Our offshore maintenance team inspects power cables and pipelines from chartered ships, and ship days are our largest cost. We want a large uncrewed undersea vehicle that we can build and keep running ourselves.

1. We need three vehicles a year. Aim for a build cost of 1.6 million euros each, without our sensors.
2. It runs for 150 hours at 4 knots on one charge. The main drive gives 16 kW for short runs against the tide. Our chargers need a 290 V battery.
3. Working depth is 300 m in seawater.
4. It carries a seabed node of up to 300 kg and releases it at depth. The node is a horizontal cylinder, 500 mm in diameter and 480 mm long; we can adapt its top. The vehicle must float level and neutral with and without it.
5. It holds its place beside a cable in a cross current of 0.4 m/s, and can move sideways and vertically without headway.
6. It passes lengthwise through our round launch hatch, 1,700 mm clear, and is no longer than 8 m.
7. It weighs at most 7.5 t in air. Our crane lifts it at sea, with a dynamic factor of 2, from a spreader beam with two M36 swivel eyes whose bases are 105 mm across.
8. If power or control fails, it comes up by itself. Nothing may drop from it on deck or under the crane.
9. It carries our sensors: six sonar staves on each side, 360 x 80 x 28 mm each, and a navigator 180 mm in diameter that looks straight down.
10. The skin sees 4 °C in the sea and 55 °C in the sun on deck.
11. Our workshop can replace any single battery module without cutting or welding.

## Design

**What the sea, the crane and the clock ask**

At 300 m the sea presses with 1025 × 9.81 × 300 = 3.0 MPa. The crane doubles every weight. A 300 kg node then pulls with 300 × 9.81 × 2 = 5.9 kN.

Endurance sets the size. A 1.4 m hull has 1.54 m² of front. With an assumed drag coefficient of 0.15, drag at 2.06 m/s is 0.5 × 1025 × 2.06² × 1.54 × 0.15 = 500 N, or 1.03 kW. At half efficiency the drive takes 2.1 kW, and sensors and computers take 0.4 kW. Over 150 hours that is about 375 kWh.

A 1.6 m hull would still pass the hatch, but its drag is 31 % higher and it would need about 470 kWh. I take 1.4 m.

**One pressure hull or several dry vessels**

A single pressure hull, 1,380 mm across and 4.5 m long with a 25.4 mm aluminium wall, would buckle at about 2.42 × 69,000 × (25.4/1355)^2.5 / (0.92 × 4500/1355) = 2.6 MPa. That is less than the sea gives, so it would need inner frames. Tunnels and payload bay would also have to pierce it.

I use a free-flooding skin round separate vessels. Two equal battery vessels are 1,170 mm across with only 733 mm between flanges. The same formula then gives over 20 MPa, so stress is the nearer limit: 3.0 × 585 / 25.4 = 69 MPa in 6061. The shells are rolled in halves, welded and aged, and their sealing faces are cut last. Spun, dished caps close them, because flat ones would weigh more than twice as much.

Each vessel holds twenty 9.7 kWh modules and a manager. Five modules of 58 V in series make 290 V, and forty hold 388 kWh.

The electronics sit in an 18-inch pipe above the bay. Its flat caps are 38.1 mm thick and see about 1.24 × 3.0 × 210² / 38.1² = 113 MPa at the centre, before the ports' stress raisers. The power stages bolt to these wetted caps, which cool them.

**Floating 6.5 tonnes level**

The vessels displace too little, so about 2,940 L of rigid foam fills the gaps. At 250 g/L each litre lifts 0.78 kg. The vehicle displaces 6,500 L, or 6,660 kg of sea.

The 300 kg node displaces 94 L, so its release lightens the vehicle by 300 − 97 = 203 kg. Ballast tanks at bow and stern hold 167 and 148 kg of water to replace it. Their pumps are rated for 40 bar against the sea's 30. Removable steel trim plates make up for lighter payloads.

**The node's way out**

The bay lies between the batteries, near the middle, so a release upsets trim little. A hook would need a latch that moves under load. A 10 kN electro-permanent magnet holds without current and has 1.7 times the 5.9 kN. Two saddles take side loads.

Two doors swing out on gooseneck arms. A door with its arms weighs about 7 kg and its middle lies 0.35 m from the hinge, so it needs at most 7 × 9.81 × 0.35 = 24 N m in air.

**Pushing, steering and hovering**

The main motor drives the propeller directly: 305 N m at 500 rpm is 16 kW. A geared motor would be smaller, but adds wear and noise beside the sonar. On the 44.5 mm circle left under the propeller's keyway, torsion is 16 × 305,000 / (π × 44.5³) = 18 MPa. Two taper roller bearings take thrust both ways. The bronze propeller is 592 mm across, in a duct with a 600 mm waist.

By the cube law, 16 kW gives about 8 knots. An exposed fin of 295 × 210 mm then sees about 540 N and asks some 23 N m of its shaft. Fins and doors share one oil-filled actuator with a reducer rated 137 N m. It is far stronger than either needs, but one type for six places saves drawings, spares and cost. The fins form an X, so the lower ones stay above the cradle.

For hovering, hub motors would need shaft seals. I use four rim drives, whose impellers run on water-lubricated laminate rings. The two tunnels of each pair lie crosswise, each at 45° to the horizontal, so together they push sideways or vertically. I estimate 550 N from each. The stern pair sits nearer the middle, so without yaw the bow pair may only give 55 % of its thrust: 2 × 550 × 0.71 × 1.55 = 1,210 N. The current asks about 0.5 × 1025 × 0.4² × 9.8 = 800 N.

**Carrying the ends and the crane**

The batteries are the heaviest items, so they are also the backbone. Ring frames bolt to their flanges, and A-shaped braces carry bow and stern from these. At each outer end a yoke leads an M36 socket into six flange bolts. A wet lift of 9 t at factor 2 puts 88 kN on each eye, which is 88,000 / 817 = 108 MPa in its thread. The top rail seats the eye's base in a 150 mm opening of the skin.

**A skin without moulds**

The skin floods on both sides and carries little. Moulded composite would need a mould for every panel, for three vehicles a year. I keep the body a plain cylinder, so its 10 mm ABS panels are cut flat and rolled hot. Nose and tail are spun from 4.76 mm aluminium, with slopes that slip off the mandrel.

ABS moves about 0.09 mm per metre and degree. Each long panel is therefore fast at one row of screws and slides in slots at the others. Unpainted ABS windows cover the staves, which lie in channel rails on the flanks.

The impellers are investment-cast in A356. Their blade roots are thicker than the rim that feeds them, so the foundry sets a chill behind each root. Rails are sawn stock; frames are routed from plate.

**Cables, hoses and the way back up**

Cables enter vessels only through end caps. Each kind of circuit has its own connector shell, so no 290 V plug fits a low-voltage socket. The 290 V cables run low and most others high, in notches of the frames. Compensators keep the oil in the drives 0.5 bar over the sea.

Two steel drop weights give back 141 kg in water. Each hangs on a magnet with an independent timer, which lets go when the safety board's heartbeat stops. Sprung pins stand in a groove of each weight until the sea draws them back at about 8 m, to keep both from falling on deck or from the crane.

**Putting it together, and getting a battery out**

Vessels are welded, aged, machined, loaded and closed first. The forward battery takes its rails, then deck, electronics and door drives; the aft battery follows. Bow and stern slide in as finished modules. Harness, skin, tail and fins come last.

To reach a module, the bay's panels and the forward flank windows come off, the cables are unplugged, and that end of the hull is unbolted and rolled clear. The bay-side cap and rack then come off. All tie-rod nuts face that side.

**Check against the brief**

1. Three a year: met in the choice of processes, none of which needs panel moulds. Cost: not costed; it must be before release. Rolled ABS, spun ends, equal battery vessels and the shared actuator serve it.
2. 290 V and 16 kW: met. 150 hours: to be tested; the estimate leaves only 3 % of 388 kWh, and the converter's losses, cold and ageing must still be worked out and taken off.
3. 300 m: not shown yet. The dished caps' knuckles and the stress round the ports must be worked out before the vessels are pressure-tested.
4. Node: size and holding force met. Trim to be tested: with 300 kg on board only about 37 kg of buoyancy is in hand, and the light trim near the surface takes 20 of it, or about 40 where that water is lighter (see 8).
5. Cross current: to be tested; 1,210 N estimated against 800 N. Above 12 m, where the thrusters also hold the vehicle down, 1,210 − 196 = 1,014 N is left. Up or down, the crossed pairs give the same estimated 1,210 N without headway.
6. Hatch and length: met. Blade and fins fit a 1,500 mm circle, and length is 7.0 m.
7. Mass: met, 6.5 t, and about 6.6 t with the full node. M36 eyes fit; the lift is to be load-tested. With the water inside, it leaves the sea at about 9 t: can your crane take that? This stays open until you answer.
8. Return: to be tested below 12 m; missed above that, where the timers are not armed. There the pumps must keep the vehicle about 20 kg light, so that it rises once the thrusters, which hold it down with 20 × 9.81 = 196 N, stop. Surface water 3 g/L lighter takes all of that: 6,500 × 0.003 = 20 kg. For such water the trim must be about 40 kg light. This is more than the 37 in hand with the full node, so foam must be added, and it leaves only 1,210 − 392 = 818 N against the current. The weights can't raise a flooded battery vessel, which has about 380 L of air to lose, or 390 kg of lift. Should it return from that too? This would take over 390 − 141 = 249 kg more drop weight in water, and foam to carry it. If the forward flood valve sticks open with the full node, that tank takes in 167 − 10 = 157 kg, also too much for the weights: it needs a second valve in line. Nothing dropped: the weights' magnets hold 10 kN against at most 100 × 9.81 × 2 = 2.0 kN, but whether their pins stand a catch must be worked out; missed for the node, which has no pins and hangs on its magnet alone. The payload deck must get sprung pins like the weights', sized for 5.9 kN and the jolt of the catch, that hold the node by its adapted top until the sea draws them back.
9. Sensors: sizes met, with 88.9 mm channels for the staves and a 200 mm opening under the navigator. The last stave on each side reaches 21 mm past its window, under a painted panel, so the aft windows must be lengthened by at least that.
10. Temperature: met along the hull if the panels are fitted at about 20 °C. The longest slide, 960 mm, then grows 960 × 0.00009 × 35 = 3.0 mm of the slot's 3.5, and shrinks 1.4 of 1.5, less what the frame shrinks. Round the hull the screws allow no slide, so the panels must bow a little between them: to be tested.
11. Module exchange: met without cutting or welding, but it parts the hull and needs a rolling cradle.

The model below doesn't have the node's pins, the second forward flood valve, the longer aft windows or the light trim near the surface with its foam yet. I release no vehicle for building without the pins, valve, windows and foam, and none for diving without the trim.

design.py (build123d, millimetres) builds the pieces and their assembly, and ends with product, the parts list, where each made piece names the folder of its shop programs. Its other words: bodies: what moves as one, the first standing still; joins: how the copies of a body hold; joints: a tree, each at 0 in the pose drawn; stops: copies that meet at the end of a range; couples: gears, screws, belts and cables; cables: drawn only; order: each copy with the way it comes from, and how far; show: about six seconds of the product at work; yearly: how many are made in a year; spec: the ratings, loads, sizes and flows of such a product; drives: what moves each axis; tools: tool points with their payload; balances: it walks, flies, swims or balances. Part 1 of 5:

FILE: design.py
"""Large uncrewed undersea vehicle: a free-flooding fairing round two battery vessels, with X tail, ducted propeller and four tunnel thrusters.

y runs aft from the nose, x to port, z up. Angles round the hull count from the top toward port. Skin pieces and rails are built about the hull's axis, at their stations.
"""

import math
from collections import defaultdict, namedtuple
from contextlib import contextmanager
from functools import cache

from build123d import *


# ---- Hull and stations
HULL_R = 700
SKIN, SPUN = 10, 4.76
SKIN_IN = HULL_R - SKIN
SEAM, GROWTH, SLIDE = 2, 2, (-1.5, 3.5)  # a panel is fast at one row of screws and slides in slots at the others, from 2 to 60 C; a sliding end stands back by its growth
AXIS_Z = 700
F1, F2, F3, F4, F5, F6 = 780, 1740, 2670, 3490, 4420, 5000  # middles of the frames
BAY_Y = (F3 + F4) / 2
CONE_Y, CONE_END = 6136, 6768  # the tail cone
SHOULDER = 2  # slope at which nose and tail leave the body, so that they slip off their mandrels
# the meridian as tangent arcs: radius, and slope at the arc's end
NOSE_ARCS = [(2000, 3), (300, 5), (400, 8), (900, 11), (2000, 14), (3400, 17), (1700, 21), (560, 28), (280, 36), (200, 45), (240, 54), (380, 62), (620, 69), (920, 76), (1100, 83), (None, 90)]
TAIL_ARCS = [(2000, 3), (6400, 4.5), (4400, 6), (3500, 8), (3000, 10), (2900, 12), (2850, 14), (2950, 16), (2900, 18), (2800, 20), (2850, 22), (2750, 24), (2800, 26), (2700, 28), (2750, 30), (2850, 32), (2900, 34), (3000, 36), (2900, 39)]
FLANK_FROM, FLANK_TO, FLANK_HALF = 1485, 4800, 9.5  # the sonar window: stations, and half its angle
QUARTER_SCREWS = (9, 32, 55, 74)  # flush screws of a quarter panel
ROUND_SCREWS = [q + s * a for q in (0, 180) for s in (1, -1) for a in QUARTER_SCREWS]
WINDOW_SCREWS = (83.5, 96.5)
CONE_SCREWS = [22.5 + 45 * k for k in range(8)]
DIAGONALS = (45, 135, 225, 315)

# ---- Fittings on the skin
PORT_X, PORT_Z, PORT_HOLE = 215, 15, 92
GRILLE_Z, GRILLE_W, GRILLE_H, GRILLE_BACK = 150, 140, 76, 70
DOME_Y, DOME_Z, DOME_R, DOME_HALF, DOME_SWEEP, DOME_DROOP, DOME_WALL = 173, -410, 135, 300, 92, 54, 14
SONAR_Y, SONAR_Z, SONAR_OPENING, DOME_VENT_Y = 135, -445, (240, 120), 74  # behind the chin dome
HAND_HOLE = (5, 27, 2715, 2865)  # angles and stations of the opening over the charging and data sockets; the hull's air leaves by it too
STOP_HOLE = (5, 14, BAY_Y - 55, BAY_Y + 55)  # over the ring of the stop key, which lies above the water afloat
TOW_Y, TOW_WELL = 930, (210, 100)  # the tow eye lies flat either way in a well of the foredeck
DROP_HOLE, BOW_LIMBER, STERN_LIMBER = 290, (1655, 100, 290), (5150, 200, 100)  # in the belly; the limbers (station, length, width) flood and drain the hull
FITTING_TOP = 775
BLADE_Y, BLADE_L, BLADE_W = 1230, 290, 44
BLADE_SLOT, BLADE_FOOT = (BLADE_Y + 125, 240, 20), (BLADE_Y + 135, 170, 16)  # station, length and width
MAST_Y, MAST_L, MAST_W = 5430, 280, 56

# ---- Frame
FRAME_T, FRAME_BORE, ROW = 50.8, 1212, 16
CROSS_BORE, RAIL_WINDOW, DIAGONAL_WINDOW, WINDOW_R = 460, (200, 320, 50), (270, 200, 70), (440, 385)  # openings of the cross frames
SEAT_GAP = 1.5  # between a cross frame and a spun shell, which is shimmed to it at each screw
YOKE_T, YOKE_H, LIFT_HOLE, YOKE_ANGLES = 76.2, 150, 150, (-22.5, -15, -7.5, 7.5, 15, 22.5)
LIFT_Y = (F2 - (FRAME_T + YOKE_T) / 2, F5 + (FRAME_T + YOKE_T) / 2)
RAIL_R, RAIL_W, RAIL_H, WEB, RAIL_SCREW, RAIL_END = 649, 101.6, 38.1, 6.35, 28, 20
HINGE_ANGLE = 137
CABLE_NOTCHES, CABLE_R = (18.5, -18.5, 115, -115), 668
CORNER = 9  # inside corners of routed plates
STRUT, STRUT_A, STRUT_B = 50.8, 130, 400
TAIL_FRAME_T, THRUST_Y, POST_D, POST_R = 25.4, 6410, 50.8, 270
PLATE_Y, PLATE_T, PLATE_R = 235, 25.4, 480
DECK_L, DECK_T, DECK_SCREW = 460, 19.05, 200
DECK_TOP = DECK_T / 2 - RAIL_SCREW
SADDLE, SADDLE_Y, SADDLE_SCREW = (480, 190, 19.05), 195, 170
STAVE_L, STAVE_Y = 360, (1995, 2415, BAY_Y, 3745, 4175, 4640)
FEED_Y, FEED_X, GROMMET_D = 2783, 11, 18
BRACE_T, BRACE_LEG, BRACE_EAR, BRACE_BOLT, BRACE_HEAD, BRACE_SCREWS = 25.4, 50, 40, 210, 45, (-90, -60, 60, 90)  # A-frames under the flank rails carry bow and stern
BRACE_R = RAIL_R - BRACE_T
# the hull parts at both ends of the bay, so that a battery opens with its section rolled clear; rows of screws count from the ring frame's face
BAY_FROM, CLEAT_ROWS, SPLICE_ROWS = F3 + FRAME_T / 2, (20, 95), (30, 72)
FOAM_SCREW_ANGLES = (55, 125, -55, -125)

# ---- Battery vessels for 300 m of sea; the shell stands under the cap's rim, and a register in the flange takes the dome's outward thrust
SHELL_D, SHELL_T = 1170, 25.4
SHELL_BEVEL = 10  # on both sides of every edge, so that the welds go right through
FLANGE_D, FLANGE_BORE, FLANGE_T, CAP_SEAT, PILOT = 1294, 1040, 73, 50.8, 3  # faces, register, pilot and holes are cut after welding
REGISTER = FLANGE_T - CAP_SEAT
VESSEL_L = F3 - F2 - FRAME_T
SHELL_L = VESSEL_L - 2 * FLANGE_T
RACK_SEAT, RACK_T, RACK_SCREW_R = (1090, 14), 12.7, 532
BIG_CORD, BIG_RINGS = 7, (1120, 1144)
CAP_D, CAP_T, CAP_FLAT, CAP_BOLT_R, CAP_BOLTS = 1204, 31.75, 65, 589, 32  # at 300 m the rim prises each M16 screw from 40 to 50 kN, of 70 kN at proof
CAP_ARCS, CAP_PLAY, CAP_FACING = [(1000, 25.8), (-160, 0)], 0.4, 1.5  # the knuckle's hollow side has a radius of four thicknesses
PORT_SLOPE, SPOT_DEPTH = 21, 1  # the ports stand on the flank of the inner dome, each on a spot face
CAP_FITTINGS = {-60: "Power connector", -80: "Signal connector", 60: "Relief valve", 180: "Screw plug"}  # the plug, for purging and the vacuum test, is reached through the doors
VESSEL_BOLT_R = 628
MODULE, MODULE_PITCH, MODULE_NECK, NECK_L = 174, 178, 120, 20
STRINGS = [[(i, k) for i in range(-2, 3)] for k in (-1, 0, 1)] + [[(-1, 2), (-1, -2), (0, -2), (1, -2), (1, 2)]]
MANAGER = (0, 2)
SLOTS = [s for string in STRINGS for s in string] + [MANAGER]

# ---- Electronics vessel and ballast tanks
TUBE_D, TUBE_T = 457.2, 14.27  # pipe of 18 inch, schedule 40
POD_Z, POD_L, POD_D, POD_BORE, POD_FLANGE_T, POD_CAP_T, POD_BOLT_R = 375, 442, 540, 420, 24, 38.1, 254
POD_END = POD_L / 2 + POD_FLANGE_T
POD_CORD, POD_RINGS, POD_PORT_R = 5.33, (440, 464), 185
POD_PORTS, POWER_PORTS = [s * a for s in (1, -1) for a in (17, 31, 45, 59, 93, 107)], (0, 76, -76)  # mostly in the cap's upper half, where the battery's dome leaves 40 or more to draw a plug
# each kind of circuit has a connector of its own, which no other plug fits: diameter of its locking sleeve
SLEEVES = {"Power connector": 56, "Motor connector": 52, "Thruster connector": 34, "Pump connector": 32, "Actuator connector": 30, "Signal connector": 26, "Connector": 22}
# the ports of the fore and the aft cap, by their angle round the hull: the fitting, and the units that its leads go to inside
POD_SOCKETS = [
    {0: ("Power connector", "bus"),  # charging
     17: ("Connector", "switch"),  # data, on deck
     31: ("Signal connector", "switch", "converter"),  # nose: chin sonar, camera, probe and lamp, each on poles of its own
     45: ("Connector", "switch", "converter"), -45: ("Connector", "switch", "converter"),  # flank arrays
     59: ("Thruster connector", "drive"), -59: ("Thruster connector", "drive"),
     76: ("Power connector", "bus"), 107: ("Signal connector", "safety"),  # forward battery
     93: ("Pump connector", "converter", "switch"),
     -17: ("Signal connector", "reserve"),  # acoustic modem and strobe
     -93: ("Signal connector", "safety"),  # bow release
     -107: ("Actuator connector", "converter", "switch"),  # door
     -31: ("Screw plug",), -76: ("Relief valve",)},
    {17: ("Signal connector", "reserve"),  # locator
     31: ("Signal connector", "safety"),  # arming switch
     59: ("Thruster connector", "drive"), -59: ("Thruster connector", "drive"),
     76: ("Motor connector", "phases"),
     93: ("Signal connector", "safety"),  # payload release
     107: ("Actuator connector", "converter", "switch"),  # door
     -17: ("Actuator connector", "converter", "switch"),  # tail: 48 V and CAN for the fins, 24 V for the navigator
     -31: ("Signal connector", "inverter", "switch", "safety"),  # tail: resolver, navigator's data, stern release and water sensor
     -76: ("Power connector", "bus"), -107: ("Signal connector", "safety"),  # aft battery
     -93: ("Pump connector", "converter", "switch"),
     0: ("Relief valve",), 45: ("Screw plug",), -45: ("Screw plug",)}]
# the tray is a pan: its fore tab is screwed to the fore cap, and its aft tab rides on two pins of the aft cap
TRAY_Z, TRAY_T, TRAY_W, TRAY_L, TRAY_TAB, TRAY_LIP, TRAY_PIN_X, LOOM_R = 30, 6.35, 325, 484, (180, 80), 40, 65, 203
# units on the tray: length, width, height, and where each stands; the blowers carry the computers' heat to the wetted wall
UNITS = {"Mission computer": ((170, 90, 150), [(-55, -90)]), "Perception computer": ((170, 90, 150), [(55, -90)]), "Network switch": ((130, 90, 120), [(-55, 105)]),
         "Emergency battery": ((50, 80, 70), [(55, 180)]), "Blower": ((80, 33, 80), [(-128, 0), (128, 0)])}
# the power stages are bolted on heat paste to the inside of the wetted caps: converter forward, inverter aft, and two thruster drives beside each
STAGE, STAGE_AT, DRIVE, DRIVES_AT = (170, 200, 55), (0, -84), (130, 50, 110), [(-128, -49), (128, -49)]
LEAK_PROBE, POD_LEAK_AT, VESSEL_LEAK_R = (14, 10), (45, -196), 538
SAFETY_AT, SAFETY_SIZE, SAFETY_SCREWS = (55, 78), (100, 120), [(x, y) for x in (-45, 45) for y in (-55, 55)]
SAFETY_PLUGS, PCB_T, SPACER = ((-24.5, -48), (28, 48), (34, 33)), 1.6, 6  # vehicle, emergency battery, radios
TANK_L, TANK_END_T, TANK_PORT_X = (1130, 1000), 50.8, 455  # bow and stern: 167 and 148 kg of sea; they are sealed dry at 0.5 bar absolute
LUG_W, LUG_T, LUG_UNIT_Z, LUG_GAP = 160, 19.05, 310, 3  # a lug stands off its strut by more than the weldment strays, and is shimmed at each screw
LUG_X = STRUT_A + STRUT / 2 + LUG_GAP
BOSS_D, BOSS_L, BANJO_D, BANJO_H, VENT_R = 40, 22, 36, 28, 190
TRIM, TRIM_X, TRIM_PLATES = (160, 350, 25.4), 235, (1, 1)  # plates in a stack, on each side of bow and stern; they come off as the payload grows to 300 kg
SHELF_T, NAV_Y, NAV_D, MAGNET_H = 12.7, 5955, 180, 55
MAGNET_D = 160  # 10 kN: the bow weight peels off at 5 g sideways in a lift of 2 g
DROP_D, DROP_H, DROP_CUP = 254, (260, 165), 2  # bow and stern: 141 kg in water; dropped, they leave the bow a little up
DROP_LEAD, DROP_GROOVE = (222, 28), (226, 16)  # the cone that pushes the safing pins back as a weight is jacked in, and the groove that they spring into
SAFING_PIN, SAFING_NOSE, SAFING_STROKE, SAFING_BODY = 12, 20, 20, (45, 60)
RADIO, RADIO_SHELF = (160, 70, 70), (310, 70, 6.35)  # acoustic modem and locator, on the foam over the tanks
CHUTE_D, CHUTE_T, CHUTE_L, BRIDGE_D, BRIDGE_SCREWS = 279.4, 6.35, 140, 360, (160, 210)
CHUTE_BORE = CHUTE_D - 2 * CHUTE_T
SAFING_Z = MAGNET_H - STRUT - SHELF_T - CHUTE_L / 2  # the pins, from the magnet's face

# ---- Tunnel thrusters
TUNNEL_OFF, TUNNEL_D, TUNNEL_BORE = 218, 241.3, 228.6
INLET_D, INLET_MOUTH, INLET_PROUD, INLET_SCREW_R, INLET_HOLE, PANEL_HOLE = 315, 256, 3, 145, 318, 321
TUNNEL_T, TUNNEL_END = 19.05, 579  # flange plates, and the face that the inlet ring stands on
RIM_D, RIM_L, RIM_BOLT_R, RIM_LEAD_R, FOOT_SCREW = 340, 90, 160, 141, 110
RIM_STATOR, RIM_ROTOR, IMPELLER_BLADES = (300, 262, 60), (259, 244, 59), 7
LEAD_SLOT, INLINE_Z = 14, (100, 190)  # the stator's short lead lies in open slots of bearing and flange, and ends in a connector on the tunnel
RUNNER_BORE, RUNNER_D, COLLAR_D, COLLAR_T, RIM_GROOVES, RIM_GROOVE = 237, 242, 261, 3, 12, (6.35, 2)  # water-lubricated bearings
TUNNELS = [(F1, -1), (F1, 1), (F6, -1), (F6, 1)]  # frame, and the face that it stands on
TANK_Y = [frame + TUNNEL_OFF + 404 for frame in (F1, F6)]

# ---- Foam
SLAB_T, NOTCH_R, SLAB_R, WIDE_SLAB_R, NOSE_SLAB_R, DISC_R, SLAB_CHORD, SLAB_BOLT_R, DISC_BOLT = 150, 640, 668, 684, 590, 535, 124, (260, 510), (150, 300)
TANK_SLAB_R, TANK_SLAB_SEAT = {"Tank foam": 636, "Aft tank foam": 598, "Tail foam": 555}, 520
VESSEL_FOAM_T, STERN_FOAM_Y, STERN_FOAM_R, STERN_FOAM_SEAT, STERN_FOAM_FOOT = 145, 5930, 515, 470, -225
BAY_FOAM = [(280, DECK_TOP), (645, DECK_TOP), (645, 190), (615, 190), (615, 275), (555, 395), (410, 540), (280, 540)]  # the steps let a key reach the cleats' bolts
DECK_FOAM = [(280, DECK_TOP - DECK_T), (280, -292), (555, -292), (615, -230), (615, -190), (645, -190), (645, DECK_TOP - DECK_T)]
BAY_FOAM_BOLTS, DECK_FOAM_BOLTS = [(350, -150), (350, 150)], [(460, -150), (460, 150)]
THIN_SLAB_T, THIN_SLAB_R, GAP_FOAM = 50, 630, (1250, 2 * SLAB_CHORD - 2, 60)
BRACE_FLAT, BRACE_WAYS = 620, (250, 370)  # notches for the narrow and the wide end of a brace
DOME_STEP, DOME_BORES, DOME_POCKET = 25, (910, 770, 590), 56
CORNER_FROM, COLLAR_FOAM, BILGE_R, BILGE_NOTCH = 85, (2 * SLAB_CHORD - 2, 173), {"Bilge foam": 636, "Aft bilge foam": 555}, 121
CROWN_T, CROWN_R, CROWN_FOOT, POST_FOAM_Y, POST_FOAM_R, POST_FOAM_FOOT = 85, 480, 145, 6170, 378, 205

# ---- Fins and doors
BRACKET_R, BRACKET_T, FIN_DROP = 97, 25.4, 106
FIN_Y, FIN_TIP, FIN_CHORD, FIN_THICK, FIN_LEAD, FIN_GAP, FIN_SWING = CONE_Y + FIN_DROP, 730, 210, 36, 63, 8, 25
FIN_SEAT, FIN_SLOT = 290, 32  # radius at which the actuator's reducer seats
HINGE_R, DOOR_EDGE, DOOR_GAP, DOOR_SWING, DOOR_SCREWS = RAIL_R - BRACKET_R, 153.4, 1.1, 90, (159, 167, 175)
ARM_Y, ARM_T, ARM_NECK, ARM_SPOKE, ARM_HUB = 310, 19.05, (230, 270), 150, 56

# ---- Actuator, with z = 0 at the reducer's seat
CASE_D, CASE_BODY, CASE_UNDER, CASE_TOP, CASE_END, CASE_BOLT_R, LID_T, LID_BOLT_R = 184, 132, -20, 14, -125, 85, 12, 58.5
SMALL_CORD, HEAD_RING, HEAD_FLANGE = 2.62, 156, 32
WAVE_D, WAVE_T, WAVE_BODY, WAVE_BOLT_R, WAVE_OUT, WAVE_OUT_R, WAVE_IN, WAVE_IN_R, WAVE_RATIO = 147, 11, 115, 66, 25, 36, -39.5, 22.5, 100
SERVO_D, SERVO_STACK, SERVO_GAP_D, SERVO_BORE, SERVO_Z = 100, 15, 75, 62, -52
LID_IN, BOARD_D, BOARD_SCREW_R, BOARD_INLET, BOARD_PLUG = -113, 94, 42, -8, 36
OUT_BEARING_Z, OUT_SEAL_Z, OUT_TRACK, LID_PORT_X = 45, 66, 32, 24  # the seals' ground track is smaller than the bearing's seat
FIN_FACE_SEAL = (OUT_TRACK, 52, 9, 16)  # shaft, bore, and the lengths of seat and head
TANG_D, TANG_T, TANG_FROM, TANG_TO, TANG_ROOT, TANG_SCREWS = 28, 19, 130, 208, 7, (170, 192)
SOCKET = (TANG_T + 0.2, 40)
ROD_TOP, ROD_END = 42, -102.8

# ---- Main drive, with z = 0 on the thrust frame's aft face
MOTOR_D, MOTOR_STATOR, MOTOR_ROTOR_D, MOTOR_HUB, MOTOR_BOLT_R, MOTOR_MOUNT_R = 330, 290, 208, 55, 155, 120
SHIELD_Z, HOUSING_Z, NOSE_Z, CARRIER_Z, CARRIER_D, CARRIER_BOLT_R = 30, 195, 330, 360, 150, 64
STACK_Z, STACK_L, ROTOR_Z, COLLAR_Z, TAPER_T = 65, 100, (85, 155), (255, 295), 23.75
MAIN_TRACK, MOTOR_PORT_X, RESOLVER_PORT_R = 58, 72, 31  # the seals' ground track is smaller than the bearings' seats
MAIN_FACE_SEAL, WATER_SENSOR, WATER_SENSOR_R = (MAIN_TRACK, 80, 10, 28), (14, 4), 134
PROP_Z, PROP_L, PROP_HUB, PROP_BORE, PROP_D, PROP_PITCH, PROP_BLADES = 390, 90, 140, 50, 592, 560, 5
BLADE_ROWS = [(55, 90, 26), (115, 118, 19), (175, 144, 14), (235, 168, 10), (300, 190, 7)]  # radius, chord, thickness along the shaft
SPIDER_T, SPINNER_L = 25.4, 112
DUCT_D, DUCT_BORE, DUCT_L, DUCT_BOLT_R, DUCT_DRAFT = 674, 600, 150, 321, 1.5

PITCH = {3: 0.5, 4: 0.7, 5: 0.8, 6: 1, 8: 1.25, 10: 1.5, 12: 1.75, 16: 2, 20: 1.5, 32: 1.5}  # M20 and M32 are the connectors' fine threads
CLEAR = {3: 3.4, 4: 4.5, 5: 5.5, 6: 6.6, 8: 9, 10: 11, 12: 13.5, 16: 17.5}
HEAD = {3: 5.5, 4: 7, 5: 8.5, 6: 10, 8: 13, 10: 16, 12: 18, 16: 24}
SOCKET_AF = {3: 2.5, 4: 3, 5: 4, 6: 5, 8: 6, 10: 8, 12: 10, 16: 14}
NUT_H, STEM, PLUG_D, PLUG_H, PUMP_L, PAYLOAD = 10.8, 12, 30, 32, 250, (500, 480)
MICRO_STEM, MICRO_D, MICRO_H = 8, 15.5, 30  # a plug that passes a grommet's hole
POWER_STEM, POWER_D, POWER_H, POWER_CABLE = 18, 56, 50, 22
WASHERS = {"Foam washer": (37, 13, 3), "Rack washer": (24, 13, 2.5), "Shell shim": (12, 6.4, SEAT_GAP - 0.1), "Lug shim": (37, 13, LUG_GAP - 0.1)}  # shims peel in tenths, and the screw draws up the rest
FLUSH = 0.2  # countersunk heads lie this far under the face
UP, DOWN = (Align.CENTER, Align.CENTER, Align.MIN), (Align.CENTER, Align.CENTER, Align.MAX)
FLIP = Rot(0, 180, 0)


def sin(angle):
    return math.sin(math.radians(angle))


def cos(angle):
    return math.cos(math.radians(angle))


def fore(y, x=0, z=0):
    """A place that faces forward: its z points to the nose, its y up."""
    return Location((x, y, z), (90, 0, 0))


def aft(y, x=0, z=0):
    return fore(y, x, z) * FLIP


def radial(y, angle, r=0):
    """A place that faces outward: its z points away from the hull's axis, its y aft."""
    return Rot(0, angle, 0) * Pos(0, y, r)


def circle(r, count, z=0, start=0):
    return [Rot(0, 0, start + 360 * k / count) * Pos(r, 0, z) for k in range(count)]


def spoke(angle, r, across=0, z=0):
    """A place on a frame's face, at an angle from its top."""
    return Rot(0, 0, -angle) * Pos(across, r, z)


def lift(places, dz):
    return [p * Pos(0, 0, dz) for p in places]


# ---- The hull's meridian
Arc = namedtuple("Arc", "y r radius start end way")


def meridian(y, arcs, way):
    r, start, out = HULL_R, SHOULDER, []
    for radius, end in arcs:
        radius = radius or r / cos(start)
        out.append(Arc(y - way * radius * sin(start), r - radius * cos(start), radius, start, end, way))
        y, r, start = out[-1].y + way * radius * sin(end), out[-1].r + radius * cos(end), end
    return out


NOSE, TAIL = meridian(F1, NOSE_ARCS, -1), meridian(F6, TAIL_ARCS, 1)


def slope_on(arc, y, inset):
    return math.degrees(math.asin(max(-1, min(1, arc.way * (y - arc.y) / (arc.radius - inset)))))


def station(y, inset=0):
    """Radius and slope of the hull at y, or of a surface that lies inset under it."""
    if F1 <= y <= F6:
        return HULL_R - inset, 0
    arcs = NOSE if y < F1 else TAIL
    arc = next((a for a in arcs if slope_on(a, y, inset) <= a.end), arcs[-1])
    slope = slope_on(arc, y, inset)
    return arc.r + (arc.radius - inset) * cos(slope), arc.way * slope


def on_skin(y, angle):
    r, slope = station(y)
    return radial(y, angle, r) * Rot(-slope, 0, 0)


def band(y0, y1, inset):
    """Three points (r, y) on each arc of the meridian between two stations, from the body toward the end."""
    arcs = NOSE if y0 + y1 < F1 + F6 else TAIL
    near, far = sorted((y0, y1))[:: arcs[0].way]
    out = []
    for k, a in enumerate(arcs):
        lo, hi = max(slope_on(a, near, inset), a.start if k else 0), min(slope_on(a, far, inset), a.end)
        if hi > lo + 1e-6:
            out.append([(a.r + (a.radius - inset) * cos(s), a.y + a.way * (a.radius - inset) * sin(s)) for s in (lo, (lo + hi) / 2, hi)])
    return out


def hull_section(y0, y1, inset=0):
    """Half a section of nose or tail, solid to the axis."""
    arcs = band(y0, y1, inset)
    first, last = arcs[0][0], arcs[-1][2]
    with BuildSketch() as section:
        with BuildLine():
            for points in arcs:
                ThreePointArc(*points)
            Polyline(first, (0, first[1]), (0, last[1]), *([last] if last[0] > 0.01 else []))
        make_face()
    return section.sketch


def hull_body(y0, y1, inset=0):
    with BuildPart() as body:
        revolve(hull_section(y0, y1, inset), Axis.Y)
    return body.part


# ---- Holes: each has its mouth at "at", whose z points out of the work
Bore = namedtuple("Bore", "at kind d depth sink", defaults=(0,))


def plain(places, d, depth):
    return [Bore(p, "plain", d, depth) for p in places]


def clear(places, m, depth):
    return plain(places, CLEAR[m], depth)


def tapped(places, m, depth):
    return [Bore(p, "blind", m, depth) for p in places]


def threaded(places, m, depth):
    return [Bore(p, "through", m, depth) for p in places]


def countersunk(places, m, depth, lip=0):
    return [Bore(p, "countersunk", m, depth, lip) for p in places]


def counterbored(places, m, depth, sink):
    return [Bore(p, "counterbored", m, depth, sink) for p in places]


def core_d(m):
    return round(m - PITCH[m] + 0.01, 1)


def sink_d(m):
    return 2.24 * m + 2 * FLUSH


def recess_d(m):
    return math.ceil(HEAD[m] + 1)


def drill(bores):
    for kind, d, depth, sink in dict.fromkeys(b[1:] for b in bores):
        with BuildPart(mode=Mode.PRIVATE) as tool:
            Cylinder((CLEAR[d] if kind.startswith("counter") else d) / 2, depth, align=DOWN)
            if kind == "blind":
                Cylinder(core_d(d) / 2, depth + 2 * PITCH[d], align=DOWN)
            if kind == "counterbored":
                Cylinder(recess_d(d) / 2, sink, align=DOWN)
            if kind == "countersunk":
                with Locations((0, 0, 0.5)):
                    Cone(1, sink_d(d) / 2 + 0.5, sink_d(d) / 2 - 0.5, align=DOWN)
                if sink:
                    Cylinder(sink_d(d) / 2 - sink, 2 * depth, mode=Mode.INTERSECT)
        with Locations(*[b.at for b in bores if b[1:] == (kind, d, depth, sink)]):
            add(tool.part, mode=Mode.SUBTRACT)


def seats(bores, kind=None):
    """Where the screws of these holes bear."""
    return [b.at * Pos(0, 0, -FLUSH if b.kind == "countersunk" else -b.sink) for b in bores if kind in (None, b.kind)]


def chamfered(corners):
    """(diameter, z, chamfer) corners as (r, z) points."""
    points, out = [Vector(c[0] / 2, c[1]) for c in corners], []
    for k, (p, c) in enumerate(zip(points, corners)):
        out += [p + (points[(k + s) % len(points)] - p).normalized() * c[2] for s in (-1, 1)] if len(c) > 2 else [p]
    return [(p.X, p.Y) for p in out]


def lathe(corners):
    with BuildSketch(Plane.XZ) as section:
        with BuildLine():
            Polyline(*chamfered(corners), close=True)
        make_face()
    return section.sketch


def groove_size(cord):
    """Width and depth of an O-ring's groove: a fifth of squeeze, three quarters full."""
    return round(1.35 * cord, 1), round(0.78 * cord, 1)


def grooves(diameters, cord, z):
    width, depth = groove_size(cord)
    with BuildSketch(Plane.XZ) as section:
        with Locations(*[(d / 2, z - depth / 2) for d in diameters]):
            Rectangle(width, depth)
    return section.sketch


def rounded(sketch, radius=CORNER):
    """The outline with its sharp corners rounded."""
    corners = []
    for wire in sketch.wires():
        edges = wire.order_edges()
        corners += [a @ 1 for a, b in zip(edges, edges[1:] + edges[:1]) if (a % 1).get_angle(b % 0) > 20]
    with BuildSketch() as outline:
        add(sketch)
        fillet([v for v in outline.vertices() if any((Vector(v) - c).length < 0.01 for c in corners)], radius)
    return outline.sketch


# ======== Skin

def skin_screws(rows, angles, lip=0):
    return [b for y in rows for b in countersunk([on_skin(y, a) for a in angles], 6, (SKIN if F1 < y < F6 else SPUN) + 1, lip)]


# a rolled panel: stations, angles, rows of screws, the row that holds it fast, angles of its screws, the window's corner, a tunnel's mouth, notches in its first edge (station, length, width), hand holes
Panel = namedtuple("Panel", "y0 y1 a0 a1 rows fast screws corner mouth notches holes", defaults=(None, None, (), ()))
EDGE = math.degrees(SEAM / 2 / HULL_R)
BOW_ROWS, BAY_ROWS, AFT_ROWS = (F1 + ROW, F2 + ROW, F3 - ROW), (F3 + ROW, F4 - ROW), (F4 + ROW, F5 - ROW, F6 - ROW)
BOW_NOTCHES = ((TOW_Y, *TOW_WELL), BLADE_SLOT, (LIFT_Y[0], LIFT_HOLE, LIFT_HOLE))
BELLY_NOTCHES = ((TANK_Y[0], DROP_HOLE, DROP_HOLE), BOW_LIMBER)
AFT_NOTCHES = ((LIFT_Y[1], LIFT_HOLE, LIFT_HOLE),)  # in the belly it drains the hull on both sides of the keel
LEFT_SCREWS = [-a for a in QUARTER_SCREWS]
PANELS = {
    "bow_panel": Panel(F1, F3, 0, -90, BOW_ROWS, 1, LEFT_SCREWS, (FLANK_FROM, F3), None, BOW_NOTCHES),
    "bow_mouth_panel": Panel(F1, F3, 0, 90, BOW_ROWS, 1, QUARTER_SCREWS, (FLANK_FROM, F3), F1 + TUNNEL_OFF, BOW_NOTCHES),
    "belly_panel": Panel(F1, F3, 0, -90, BOW_ROWS, 1, LEFT_SCREWS, (FLANK_FROM, F3), None, BELLY_NOTCHES),
    "belly_mouth_panel": Panel(F1, F3, 0, 90, BOW_ROWS, 1, QUARTER_SCREWS, (FLANK_FROM, F3), F1 + TUNNEL_OFF, BELLY_NOTCHES),
    "aft_panel": Panel(F4, F6, 0, 90, AFT_ROWS, 1, QUARTER_SCREWS, (F4, FLANK_TO), None, AFT_NOTCHES),
    "aft_mouth_panel": Panel(F4, F6, 0, -90, AFT_ROWS, 1, LEFT_SCREWS, (F4, FLANK_TO), F6 - TUNNEL_OFF, AFT_NOTCHES),
    "bay_top_panel": Panel(F3, F4, FLANK_HALF - 90, 90 - FLANK_HALF, BAY_ROWS, 0, [*QUARTER_SCREWS, *LEFT_SCREWS], holes=(HAND_HOLE, STOP_HOLE)),
    "bay_side_panel": Panel(F3, F4, 90 + FLANK_HALF, DOOR_EDGE - DOOR_GAP + 2 * EDGE, BAY_ROWS, 0, [180 - a for a in QUARTER_SCREWS[1:]]),
    "bow_window": Panel(FLANK_FROM, F4, 90 - FLANK_HALF, 90 + FLANK_HALF, (*BOW_ROWS[1:], BAY_ROWS[1]), 1, WINDOW_SCREWS),
    "aft_window": Panel(F4, FLANK_TO, 90 - FLANK_HALF, 90 + FLANK_HALF, AFT_ROWS[:2], 1, WINDOW_SCREWS),
    "door": Panel(F3 + SEAM, F4 - SEAM, DOOR_EDGE, 180 - EDGE, (BAY_Y - ARM_Y, BAY_Y + ARM_Y), 0, DOOR_SCREWS),
}
NEUTRAL = HULL_R - SKIN / 2


def panel_slots(p):
    """The middles of a panel's countersunk slots."""
    fast = p.rows[p.fast]
    return [on_skin(y + math.copysign(sum(SLIDE) / 2, fast - y), a) for y in p.rows if y != fast for a in p.screws]


def slot_outline(width):
    with BuildSketch() as outline:
        SlotCenterToCenter(SLIDE[1] - SLIDE[0], width, rotation=90)
    return outline.sketch


def panel_outline(p):
    """A panel's corners as (angle, station), less half a seam all round and the growth of a sliding end."""
    way = 1 if p.a1 > p.a0 else -1
    a0, a1 = p.a0 + way * EDGE, p.a1 - way * EDGE
    y0, y1 = p.y0 + SEAM / 2 + GROWTH * (p.fast > 0), p.y1 - SEAM / 2 - GROWTH * (p.fast < len(p.rows) - 1)
    corners = [(a0, y0)]
    for y, length, width in p.notches:
        deep = way * math.degrees(width / 2 / NEUTRAL)
        corners += [(a0, y - length / 2), (deep, y - length / 2), (deep, y + length / 2), (a0, y + length / 2)]
    if not p.corner:
        return corners + [(a0, y1), (a1, y1), (a1, y0)]
    inner = a1 - way * FLANK_HALF
    if p.corner[1] == p.y1:
        return corners + [(a0, y1), (inner, y1), (inner, p.corner[0] - SEAM / 2), (a1, p.corner[0] - SEAM / 2), (a1, y0)]
    return corners + [(a0, y1), (a1, y1), (a1, p.corner[1] + SEAM / 2), (inner, p.corner[1] + SEAM / 2), (inner, y0)]


def wall_strip(a0, a1, y0, y1, extra=0):
    with BuildPart() as strip:
        with BuildSketch(Plane(radial(0, min(a0, a1)) * Rot(0, -90, 0))):
            with Locations((NEUTRAL, (y0 + y1) / 2)):
                Rectangle(SKIN + extra, abs(y1 - y0))
        revolve(axis=Axis.Y, revolution_arc=abs(a1 - a0))
    return strip.part


def panel(p):
    angles, stations = zip(*panel_outline(p))
    way = 1 if p.a1 > p.a0 else -1
    with BuildPart() as slot:
        extrude(slot_outline(CLEAR[6]), -SKIN - 1)
        extrude(Pos(0, 0, 0.5) * slot_outline(sink_d(6) + 1), -5, taper=45)
    with BuildPart() as skin:
        add(wall_strip(min(angles), max(angles), min(stations), max(stations)))
        for y, length, width in p.notches:
            add(wall_strip(-way, way * math.degrees(width / 2 / NEUTRAL), y - length / 2, y + length / 2, 2), mode=Mode.SUBTRACT)
        if p.corner:
            add(wall_strip(p.a1 - way * (FLANK_HALF + EDGE), p.a1, p.corner[0] - SEAM / 2, p.corner[1] + SEAM / 2, 2), mode=Mode.SUBTRACT)
        if p.mouth:  # round in the flat sheet
            for height in (SKIN_IN - 40, HULL_R + 5):
                with BuildSketch(Plane(radial(p.mouth, way * 45, height))):
                    with BuildLine():
                        Spline([(height * math.tan(PANEL_HOLE / 2 * cos(a) / NEUTRAL), PANEL_HOLE / 2 * sin(a)) for a in range(0, 360, 15)], periodic=True)
                    make_face()
            loft(mode=Mode.SUBTRACT)
        for hole in p.holes:
            add(wall_strip(*hole, 2), mode=Mode.SUBTRACT)
        drill(skin_screws([p.rows[p.fast]], p.screws))
        with Locations(*panel_slots(p)):
            add(slot.part, mode=Mode.SUBTRACT)
    return skin.part


def make_bow_panel():
    return panel(PANELS["bow_panel"])


def make_bow_mouth_panel():
    return panel(PANELS["bow_mouth_panel"])


def make_belly_panel():
    return panel(PANELS["belly_panel"])


def make_belly_mouth_panel():
    return panel(PANELS["belly_mouth_panel"])


def make_aft_panel():
    return panel(PANELS["aft_panel"])


def make_aft_mouth_panel():
    return panel(PANELS["aft_mouth_panel"])


def make_bay_top_panel():
    return panel(PANELS["bay_top_panel"])


def make_bay_side_panel():
    return panel(PANELS["bay_side_panel"])


def make_bow_window():
    return panel(PANELS["bow_window"])


def make_aft_window():
    return panel(PANELS["aft_window"])


def make_door():
    return panel(PANELS["door"])


# an opening in a spun shell: its place, whose z is the way that it is cut, its length along x and y, and its corner radius
Opening = namedtuple("Opening", "at x y corner")


def mouth(y, angle, d=INLET_HOLE):
    return Opening(radial(y, angle, station(y)[0]), d, d, d / 2)


def opening_outline(o):
    with BuildSketch() as outline:
        if o.x == o.y == 2 * o.corner:
            Circle(o.corner)
        else:
            RectangleRounded(o.x, o.y, o.corner)
    return outline.sketch


# a spun shell: its stations, and the hole in the flat at its small end
Shell = namedtuple("Shell", "y0 y1 hole")
NOSE_SHELL, AFT_SHELL = Shell(-50, F1 - SEAM / 2, 0), Shell(F6 + SEAM / 2, CONE_Y + 12, 876)
CONE_SHELL = Shell(AFT_SHELL.y1 + SEAM / 2, CONE_END, CARRIER_D + 6)


def spun_section(s, inset):
    with BuildSketch() as section:
        add(hull_section(s.y0, s.y1 - (inset if s.hole else 0), inset))
        if s.hole:
            fillet(section.vertices().group_by(Axis.Y)[-1].sort_by(Axis.X)[-1], 3 * SPUN - inset)
    return section.sketch


def shell(s, openings, bores, half=0):
    """A whole shell, or its upper (1) or lower (-1) half."""
    with BuildPart() as skin:
        with BuildSketch():
            add(spun_section(s, 0))
            add(spun_section(s, SPUN), mode=Mode.SUBTRACT)
            y, beyond = (s.y0, Align.MAX) if s.hole else (s.y1, Align.MIN)
            r, slope = station(y, SPUN)
            with Locations(Pos(r, y) * Rot(0, 0, slope)):  # the rim is trimmed square to the wall
                Rectangle(4 * SPUN, 4 * SPUN, align=(Align.CENTER, beyond), mode=Mode.SUBTRACT)
            if s.hole:
                with Locations((0, s.y1)):
                    Rectangle(s.hole, 4 * SPUN, mode=Mode.SUBTRACT)
        revolve(axis=Axis.Y)
        if half:
            split(bisect_by=Plane.XY.offset(half * SEAM / 2), keep=Keep.TOP if half > 0 else Keep.BOTTOM)
        for o in openings:
            extrude(o.at * opening_outline(o), 100, both=True, mode=Mode.SUBTRACT)
        drill(bores)
    return skin.part


NOSE_OPENINGS = [*[Opening(fore(30, x, PORT_Z), PORT_HOLE, PORT_HOLE, PORT_HOLE / 2) for x in (-PORT_X, PORT_X)], Opening(fore(20, 0, GRILLE_Z), GRILLE_W + 3, GRILLE_H + 3, 13.5),
                 Opening(fore(SONAR_Y, 0, SONAR_Z), *SONAR_OPENING, 25), *[mouth(F1 - TUNNEL_OFF, a) for a in (-45, 135)]]
NOSE_SCREWS = skin_screws([F1 - ROW], ROUND_SCREWS)
DOME_VENT = plain([on_skin(DOME_VENT_Y, 180)], 8, SPUN + 1)  # lets the air out of the chin dome
TAIL_ROW, THRUST_ROW = CONE_Y - 7, THRUST_Y - 6
MAST_FOOT = [on_skin(MAST_Y + y, 0) for y in (45, 95, 190)]  # screw, cable, screw
AFT_OPENINGS = [*[mouth(F6 + TUNNEL_OFF, a) for a in (45, -135)], mouth(TANK_Y[1], 180, DROP_HOLE), mouth(NAV_Y, 180, NAV_D + 20),
                Opening(mouth(STERN_LIMBER[0], 180).at, STERN_LIMBER[2], STERN_LIMBER[1], 30)]
AFT_SCREWS = skin_screws([F6 + ROW], ROUND_SCREWS) + skin_screws([TAIL_ROW], CONE_SCREWS, 0.1)
MAST_HOLES = clear(MAST_FOOT[::2], 6, SPUN + 1) + plain(MAST_FOOT[1:2], GROMMET_D, SPUN + 1)
CONE_OPENINGS = [Opening(radial(CONE_Y + 50, a, station(CONE_Y + 50)[0]), FIN_SLOT, 2 * (FIN_DROP - 50) + FIN_SLOT + 8, 12) for a in DIAGONALS]
CONE_HOLES = skin_screws([THRUST_ROW], CONE_SCREWS, 0.1)


def make_nose():
    return shell(NOSE_SHELL, NOSE_OPENINGS, NOSE_SCREWS + DOME_VENT)


def in_half(features, half):
    return [f for f in features if f.at.position.Z * half > 0]


def aft_shell(half):
    """Each half lifts off with the tail in place."""
    return shell(AFT_SHELL, in_half(AFT_OPENINGS, half), in_half(AFT_SCREWS + MAST_HOLES, half), half)


def make_upper_aft_shell():
    return aft_shell(1)


def make_lower_aft_shell():
    return aft_shell(-1)


def make_tail_cone():
    return shell(CONE_SHELL, CONE_OPENINGS, CONE_HOLES)


def lens(inset=0):
    """A spindle that is bent round the chin."""
    with BuildPart() as body:
        for angle in range(-80, 81, 16):
            with BuildSketch(Plane.YZ.offset((DOME_HALF - inset) * sin(angle))):
                with Locations((DOME_Y + DOME_SWEEP * sin(angle) ** 2, DOME_Z - DOME_DROOP * sin(angle) ** 2)):
                    Circle((DOME_R - inset) * cos(angle) - inset * sin(angle) ** 2)
        loft()
    return body.part


def make_chin_dome():
    """Acoustic rubber, bonded on the nose over the chin sonar."""
    with BuildPart() as dome:
        add(lens())
        add(hull_body(-50, F1 - 100), mode=Mode.SUBTRACT)
        add(lens(DOME_WALL), mode=Mode.SUBTRACT)
    return dome.part


def foil(chord, thick, lead=0):
    """A NACA four-digit section along y, with its nose at -lead and a blunt tail."""
    side = [(5 * thick * (0.2969 * u**0.5 - 0.126 * u - 0.3516 * u**2 + 0.2843 * u**3 - 0.098 * u**4), u * chord - lead) for u in [(1 - cos(a)) / 2 for a in range(15, 181, 15)]]
    with BuildSketch() as section:
        with BuildLine():
            Spline([*side[::-1], (0, -lead), *[(-x, y) for x, y in side]])
            Line(side[-1], (-side[-1][0], side[-1][1]))
        make_face()
    return section.sketch


BLADE_SCREWS = counterbored([radial(BLADE_Y + y, 0, FITTING_TOP) for y in (62, 200)], 6, FITTING_TOP - RAIL_R - RAIL_H, FITTING_TOP - RAIL_R - RAIL_H - 20)
BLADE_CABLE_Y, STROBE_D, STROBE_H = BLADE_Y + 15, 26, 50
STROBE_AT = radial(BLADE_Y + STROBE_D / 2 - 2, 0, FITTING_TOP - STROBE_H)


def make_blade():
    """Swept fairing on the foredeck, for the strobe and the acoustic modem's transducer."""
    foot = RAIL_R + RAIL_H
    with BuildPart() as blade:
        extrude(radial(BLADE_Y, 0, foot) * foil(BLADE_L, BLADE_W), FITTING_TOP - foot, dir=(0, 0, 1))
        with BuildSketch(Plane.YZ):
            Polygon((BLADE_Y + 105, FITTING_TOP), (BLADE_Y + BLADE_L + 1, HULL_R + 24), (BLADE_Y + BLADE_L + 1, FITTING_TOP + 1), (BLADE_Y + 105, FITTING_TOP + 1), align=None)
        extrude(amount=BLADE_W, both=True, mode=Mode.SUBTRACT)
        with Locations(fore(BLADE_Y + BLADE_L / 2)):
            Cylinder(HULL_R + 0.5, 2 * BLADE_L, mode=Mode.SUBTRACT)
        with Locations(radial(BLADE_FOOT[0], 0, foot)):  # the foot reaches through the skin to the rail
            Box(BLADE_FOOT[2], BLADE_FOOT[1], 20, align=UP)
        with Locations(STROBE_AT):
            Cylinder(STROBE_D / 2 + 0.2, STROBE_H, align=UP, mode=Mode.SUBTRACT)
        with Locations(radial(BLADE_CABLE_Y, 0, foot)):  # the strobe's plug drops straight through
            Cylinder(MICRO_D / 2 + 0.75, FITTING_TOP - foot, align=UP, mode=Mode.SUBTRACT)
        drill(BLADE_SCREWS)
    return blade.part


MAST_SEATS = plain([p * FLIP * Pos(0, 0, 1) for p in MAST_FOOT[::2]], 7, 20)  # for threaded inserts
ANTENNA_AT = radial(MAST_FOOT[1].position.Y, 0, FITTING_TOP - 78)


def make_mast():
    """Radome of the satellite antenna."""
    with BuildPart() as mast:
        for z, chord, lead, thick in ((HULL_R - 100, MAST_L, 0, MAST_W), (FITTING_TOP - 18, MAST_L - 50, 20, MAST_W - 6), (FITTING_TOP - 5, MAST_L - 75, 28, MAST_W - 16), (FITTING_TOP, MAST_L - 110, 42, MAST_W - 32)):
            add(radial(MAST_Y + lead, 0, z) * foil(chord, thick))
        loft(ruled=True)
        add(hull_body(MAST_Y - 50, MAST_Y + MAST_L + 50), mode=Mode.SUBTRACT)
        with Locations(ANTENNA_AT * Pos(0, 0, 60)):
            Cylinder(16.2, 150, align=DOWN, mode=Mode.SUBTRACT)
        drill(MAST_SEATS)
    return mast.part


GRILLE_SCREWS = counterbored([Pos(x, 20, GRILLE_BACK) for x in (-55, 55)], 5, GRILLE_BACK, GRILLE_BACK - 12)
GRILLE_AT = fore(GRILLE_BACK, 0, GRILLE_Z)


def make_grille():
    """Water intake of the conductivity and depth probe: a slot over two bars."""
    with BuildPart() as grille:
        with BuildSketch():
            RectangleRounded(GRILLE_W, GRILLE_H, 12)
        extrude(amount=GRILLE_BACK + 20)
        add(GRILLE_AT.inverse() * hull_body(-50, 100), mode=Mode.INTERSECT)
        with BuildSketch(Plane.YZ):
            with Locations(*[(y, GRILLE_BACK - 22) for y in (-24, -2)]):
                SlotOverall(36, 11, rotation=90)
        extrude(amount=GRILLE_W / 2 - 6, both=True)
        with BuildSketch():
            with Locations((0, 24)):
                SlotOverall(76, 17)
            with Locations((0, -13)):
                SlotOverall(GRILLE_W - 20, 9)
        extrude(amount=GRILLE_BACK + 20, mode=Mode.SUBTRACT)
        drill(GRILLE_SCREWS)
    return grille.part


def tunnel_at(frame, face):
    """z along the tunnel, y away from its frame."""
    return radial(frame + face * TUNNEL_OFF, face * 45) * Rot(0, 0, 0 if face > 0 else 180)


def inlet_height(tunnel):
    frame, face = tunnel
    return math.ceil(max(station(frame + face * TUNNEL_OFF + s * INLET_D / 2, -INLET_PROUD)[0] for s in (-1, 1)) - TUNNEL_END + 1)


def inlet_profile(tunnel):
    top = inlet_height(tunnel)
    return [(TUNNEL_BORE, 0), (INLET_D, 0, 1), (INLET_D, top), (INLET_MOUTH, top), (INLET_MOUTH, 34), (TUNNEL_BORE, 4)]


def inlet_screws(tunnel):
    top = inlet_height(tunnel)
    return counterbored(circle(INLET_SCREW_R, 4, top, 45), 8, top, top - 18)


def inlet_ring(tunnel):
    y, into_ring = tunnel[0] + tunnel[1] * TUNNEL_OFF, (tunnel_at(*tunnel) * Pos(0, 0, TUNNEL_END)).inverse()
    with BuildPart() as ring:
        revolve(lathe(inlet_profile(tunnel)), Axis.Z)
        if F1 < y < F6:
            with Locations(into_ring * fore(y)):
                Cylinder(HULL_R + INLET_PROUD, 2 * INLET_D, mode=Mode.INTERSECT)
        else:
            add(into_ring * Rot(0, 0 if tunnel[1] < 0 else 90, 0) * hull_body(y - 200, y + 200, -INLET_PROUD), mode=Mode.INTERSECT)
        drill(inlet_screws(tunnel))
    return ring.part


def make_nose_inlet():
    return inlet_ring(TUNNELS[0])


def make_body_inlet():
    return inlet_ring(TUNNELS[1])


def make_tail_inlet():
    return inlet_ring(TUNNELS[3])


# the ports stand on the sensor plate, with z forward
PORT_L, PORT_D, PORT_RING, BEZEL_T, PANE_T, PANE_R = 165, 86, 58, 9, 5, 30
PORT_HOUSING = [(116, 0, 1), (116, 10, 1), (PORT_D, 10), (PORT_D, PORT_L, 0.5), (50, PORT_L, 0.5), (50, PORT_L - 60), (18.5, PORT_L - 60), (18.5, 0)]
PORT_FEET = clear(circle(50.5, 3, 10, 90), 6, 10)
PORT_THREADS = tapped(circle(38.5, 4, PORT_L, 45), 3, 9)
PORT_STEM = threaded([FLIP], 20, 22)
BEZEL = [(PORT_D, 0), (PORT_D, BEZEL_T, 2), (2 * PANE_R + 0.6, BEZEL_T, 0.5), (2 * PANE_R + 0.6, PANE_T), (68.2, PANE_T), (68.2, 0, 0.3)]
BEZEL_SCREWS = counterbored(circle(38.5, 4, BEZEL_T, 45), 3, BEZEL_T, 3.5)


def make_port_housing():
    with BuildPart() as housing:
        revolve(lathe(PORT_HOUSING), Axis.Z)
        revolve(grooves([PORT_RING], SMALL_CORD, PORT_L), Axis.Z, mode=Mode.SUBTRACT)
        drill(PORT_FEET + PORT_THREADS + PORT_STEM)
    return housing.part

def pane_section():
    with BuildSketch(Plane.XZ) as section:
        with BuildLine():
            Polyline((0, 10 + PANE_R), (0, 8), (20, 8), (20, 0), (34, 0), (34, PANE_T), (PANE_R, PANE_T), (PANE_R, 10))
            RadiusArc((PANE_R, 10), (0, 10 + PANE_R), -PANE_R)
        make_face()
    return section.sketch


def make_port_dome():
    with BuildPart() as dome:
        revolve(pane_section(), Axis.Z)
    return dome.part


def make_port_bezel():
    with BuildPart() as bezel:
        revolve(lathe(BEZEL), Axis.Z)
        drill(BEZEL_SCREWS)
    return bezel.part


# ======== Frame

def plate(outline, thickness, bores=()):
    with BuildPart() as piece:
        extrude(outline, thickness, dir=(0, 0, 1))
        drill(bores)
    return piece.part


def frame_rim(rails, radius=SKIN_IN):
    with BuildSketch() as rim:
        Circle(radius)
        with Locations(*[spoke(a, RAIL_R + 50) for a in rails]):
            RectangleRounded(RAIL_W + 2 * CORNER + 2, 100, CORNER, mode=Mode.SUBTRACT)
        with Locations(*[spoke(a, RAIL_R + 52) for a in CABLE_NOTCHES]):
            RectangleRounded(76, 100, CORNER, mode=Mode.SUBTRACT)
    return rim.sketch


def frame_at(y):
    return fore(y + FRAME_T / 2)


def under_screws(skin, gap=0):
    return [b.at * Pos(0, 0, 1 - b.depth - gap) for b in skin]


def rim_threads(place, skin, rails=(), gap=0):
    """Threads in a frame's edge: under the skin's screws, and under the rails."""
    into, y = place.inverse(), place.position.Y - FRAME_T / 2
    return (tapped([into * p for p in under_screws(skin, gap)], 6, 18)
            + tapped([into * radial(y, a, RAIL_R) * Pos(x, 0, 0) for a in rails for x in (-RAIL_SCREW, RAIL_SCREW)], 12, 25))


def on_flanks(heights, z=FRAME_T):
    """Places on a frame's face, in line with the braces."""
    return [Pos(s * (BRACE_R + BRACE_T / 2), height, z) for s in (-1, 1) for height in heights]


RING_RAILS, CROSS_RAILS = (0, 90, 180, 270, HINGE_ANGLE, -HINGE_ANGLE), (0, 90, 180, 270)
ALL_SCREWS = [*ROUND_SCREWS, *[s * a for s in (1, -1) for a in WINDOW_SCREWS]]
VESSEL_BOLTS = [spoke(a, VESSEL_BOLT_R) for a in (*YOKE_ANGLES, *[67.5 + 45 * k for k in range(6)], 75, 105, -75, -105)]
RING_BOLTS = clear(lift(VESSEL_BOLTS, FRAME_T), 16, FRAME_T)
RING_HOLES = (RING_BOLTS + rim_threads(frame_at(F3), skin_screws([F3 - ROW, F3 + ROW], ALL_SCREWS), RING_RAILS) + threaded(on_flanks((-BRACE_BOLT, BRACE_BOLT)), 16, FRAME_T)
              + threaded([spoke(a, VESSEL_BOLT_R, 0, FRAME_T) for a in FOAM_SCREW_ANGLES], 12, FRAME_T))


def ring_frame_outline():
    with BuildSketch() as outline:
        add(frame_rim(RING_RAILS))
        Circle(FRAME_BORE / 2, mode=Mode.SUBTRACT)
    return outline.sketch


def make_ring_frame():
    return plate(ring_frame_outline(), FRAME_T, RING_HOLES)


UPRIGHT = [(x, z) for z in (STRUT_B, -STRUT_B) for x in (STRUT_A, -STRUT_A)]  # struts of the tanks
SIDEWAYS = [(z, x) for x, z in UPRIGHT]  # struts of the nose
FOOT_R = TUNNEL_END - TUNNEL_T / 2
CROSS_HOLES = (clear([Pos(x, z, FRAME_T) for x, z in UPRIGHT + SIDEWAYS], 16, FRAME_T) + clear([spoke(a, FOOT_R, x, FRAME_T) for a in DIAGONALS for x in (-FOOT_SCREW, FOOT_SCREW)], 10, FRAME_T)
               + threaded([spoke(a, r, 0, FRAME_T) for a in DIAGONALS for r in SLAB_BOLT_R], 12, FRAME_T) + rim_threads(frame_at(F1), NOSE_SCREWS, gap=SEAT_GAP)
               + rim_threads(frame_at(F1), skin_screws([F1 + ROW], ROUND_SCREWS), CROSS_RAILS) + clear(on_flanks(BRACE_SCREWS), 12, FRAME_T))
CROSS_SEAT = (station(F1 - FRAME_T / 2, SPUN)[0] - SEAT_GAP, HULL_R - SPUN - SEAT_GAP)  # radii of the conical half of its rim
RAIL_WINDOWS, DIAGONAL_WINDOWS = [[spoke(a, r) for a in angles] for angles, r in zip((CROSS_RAILS, DIAGONALS), WINDOW_R)]


def cross_frame_outline():
    with BuildSketch() as outline:
        add(frame_rim(CROSS_RAILS, CROSS_SEAT[1]))
        Circle(CROSS_BORE / 2, mode=Mode.SUBTRACT)
        with Locations(*RAIL_WINDOWS):
            RectangleRounded(*RAIL_WINDOW, mode=Mode.SUBTRACT)
        with Locations(*DIAGONAL_WINDOWS):
            RectangleRounded(*DIAGONAL_WINDOW, mode=Mode.SUBTRACT)
    return outline.sketch


def make_cross_frame():
    """Carries two tunnels; one half of its rim lies under the panels, the other under the shoulder of nose or tail."""
    with BuildPart() as frame:
        extrude(cross_frame_outline(), FRAME_T, dir=(0, 0, 1))
        revolve(lathe([(2 * SKIN_IN, 0), (2 * HULL_R, 0), (2 * HULL_R, FRAME_T), (2 * CROSS_SEAT[0], FRAME_T), (2 * CROSS_SEAT[1], FRAME_T / 2), (2 * SKIN_IN, FRAME_T / 2)]), Axis.Z, mode=Mode.SUBTRACT)
        drill(CROSS_HOLES)
    return frame.part


def cone_rim(y):
    """Section of a frame in the tail whose aft face is at y; z points forward."""
    cone = TAIL_FRAME_T - 2
    wide = 2 * station(y - cone, SPUN)[0]
    return [(0, 0), (2 * station(y, SPUN)[0], 0), (wide, cone), (wide, TAIL_FRAME_T), (0, TAIL_FRAME_T)]


POSTS = circle(POST_R, 4)
BRACKET_SEAT = FIN_SEAT + CASE_UNDER - BRACKET_T
BRACKET_BOLTS = clear([spoke(a, BRACKET_SEAT + BRACKET_T / 2, x, TAIL_FRAME_T) for a in DIAGONALS for x in (-RAIL_SCREW, RAIL_SCREW)], 12, TAIL_FRAME_T)
BOX_D, BOX_H, BOX_SCREW_R, CAN_D, CAN_H, CAN_SCREW_R = 200, 80, 114, 110, 170, 67  # junction boxes and oil compensators
SMALL_CAN_D, SMALL_CAN_H, SMALL_CAN_SCREW_R = 80, 120, 52  # compensators of the doors and the nose
COMPENSATORS = [Pos(x, 130, TAIL_FRAME_T) * Rot(0, 0, 90) for x in (-370, 370)]
TAIL_ANODES = [Pos(x, y, 0) * FLIP * Rot(0, 0, turn) for x, y, turn in ((0, 390, 0), (0, -390, 0), (390, 0, 90), (-390, 0, 90))]
TAIL_HOLES = (clear(lift([Pos(x, z) for x, z in UPRIGHT] + POSTS, TAIL_FRAME_T), 16, TAIL_FRAME_T) + BRACKET_BOLTS + tapped(circle(BOX_SCREW_R, 4, TAIL_FRAME_T, 45), 6, 16)
              + tapped([c * p for c in COMPENSATORS for p in circle(CAN_SCREW_R, 2)], 6, 16) + threaded([Pos(0, 0, TAIL_FRAME_T) * p * FLIP for p in TAIL_ANODES], 10, TAIL_FRAME_T)
              + rim_threads(fore(CONE_Y), AFT_SCREWS[len(ROUND_SCREWS):]))


def tail_frame_windows():
    with BuildSketch() as windows:
        Circle(80)
        with PolarLocations(175, 4):
            Circle(45)
        with PolarLocations(365, 4, start_angle=45):
            Circle(45)
    return windows.sketch


def cone_frame(y, windows, bores):
    with BuildPart() as frame:
        revolve(lathe(cone_rim(y)), Axis.Z)
        extrude(windows, TAIL_FRAME_T, dir=(0, 0, 1), mode=Mode.SUBTRACT)
        drill(bores)
    return frame.part


def make_tail_frame():
    return cone_frame(CONE_Y, tail_frame_windows(), TAIL_HOLES)


MOTOR_BOLTS = clear(circle(MOTOR_MOUNT_R, 6, TAIL_FRAME_T, 30), 12, TAIL_FRAME_T)
THRUST_HOLES = clear(lift(POSTS, TAIL_FRAME_T), 16, TAIL_FRAME_T) + MOTOR_BOLTS + rim_threads(fore(THRUST_Y), CONE_HOLES)


def thrust_frame_windows():
    with BuildSketch() as windows:
        Circle(103)
        with PolarLocations(235, 4, start_angle=45):
            Circle(55)
    return windows.sketch


def make_thrust_frame():
    return cone_frame(THRUST_Y, thrust_frame_windows(), THRUST_HOLES)


def rail_screws(stations):
    return countersunk([Pos(x, y, RAIL_H) for y in stations for x in (-RAIL_SCREW, RAIL_SCREW)], 12, RAIL_H)


POD_HANGERS = [BAY_Y + s * (POD_END - POD_FLANGE_T / 2) for s in (-1, 1)]
DRIVE_SEAT = BAY_Y - ARM_Y + TANG_SCREWS[0]
DOOR_BRACKETS = (DRIVE_SEAT - CASE_UNDER + BRACKET_T / 2, BAY_Y + ARM_Y - 40)
BRIDGE_Y = [TANK_Y[0] + s * y for s in (-1, 1) for y in BRIDGE_SCREWS]
ARMING, ARMING_AT = (60, 30, 24), Pos(RAIL_W / 2, BAY_Y, RAIL_H / 2) * Rot(0, 90, 0) * Rot(0, 0, 90)  # on the top rail's side; a boathook pulls its key
TOW_PAD, TOW_BAR, TOW_RING, TOW_AT = (80, 90, 6), 16, (72, 86), Pos(0, TOW_Y, RAIL_H)
TOW_SCREWS = countersunk([Pos(x, y, TOW_PAD[2]) for x in (-16, 16) for y in (-32, 32)], 8, TOW_PAD[2])
CLEAT_Y, SPLICE_Y = [sorted(y for row in rows for y in (BAY_FROM + row, 2 * BAY_Y - BAY_FROM - row)) for rows in (CLEAT_ROWS, SPLICE_ROWS)]
FEED_AT = Pos(0, BAY_FROM + sum(CLEAT_ROWS) / 2, WEB)


def ears(size):
    return [Pos(s * (size[0] / 2 + 8), 0, 0) for s in (-1, 1)]


def flank_holes(*rows):
    """Rows of screws, and threads for the staves that lie between them."""
    return (clear([Pos(x, y, WEB) for y in rows for x in (-RAIL_SCREW, RAIL_SCREW)], 12, WEB)
            + threaded([Pos(0, y + s * (STAVE_L / 2 - 30), WEB) for y in STAVE_Y if rows[0] < y < rows[-1] for s in (-1, 1)], 6, WEB))
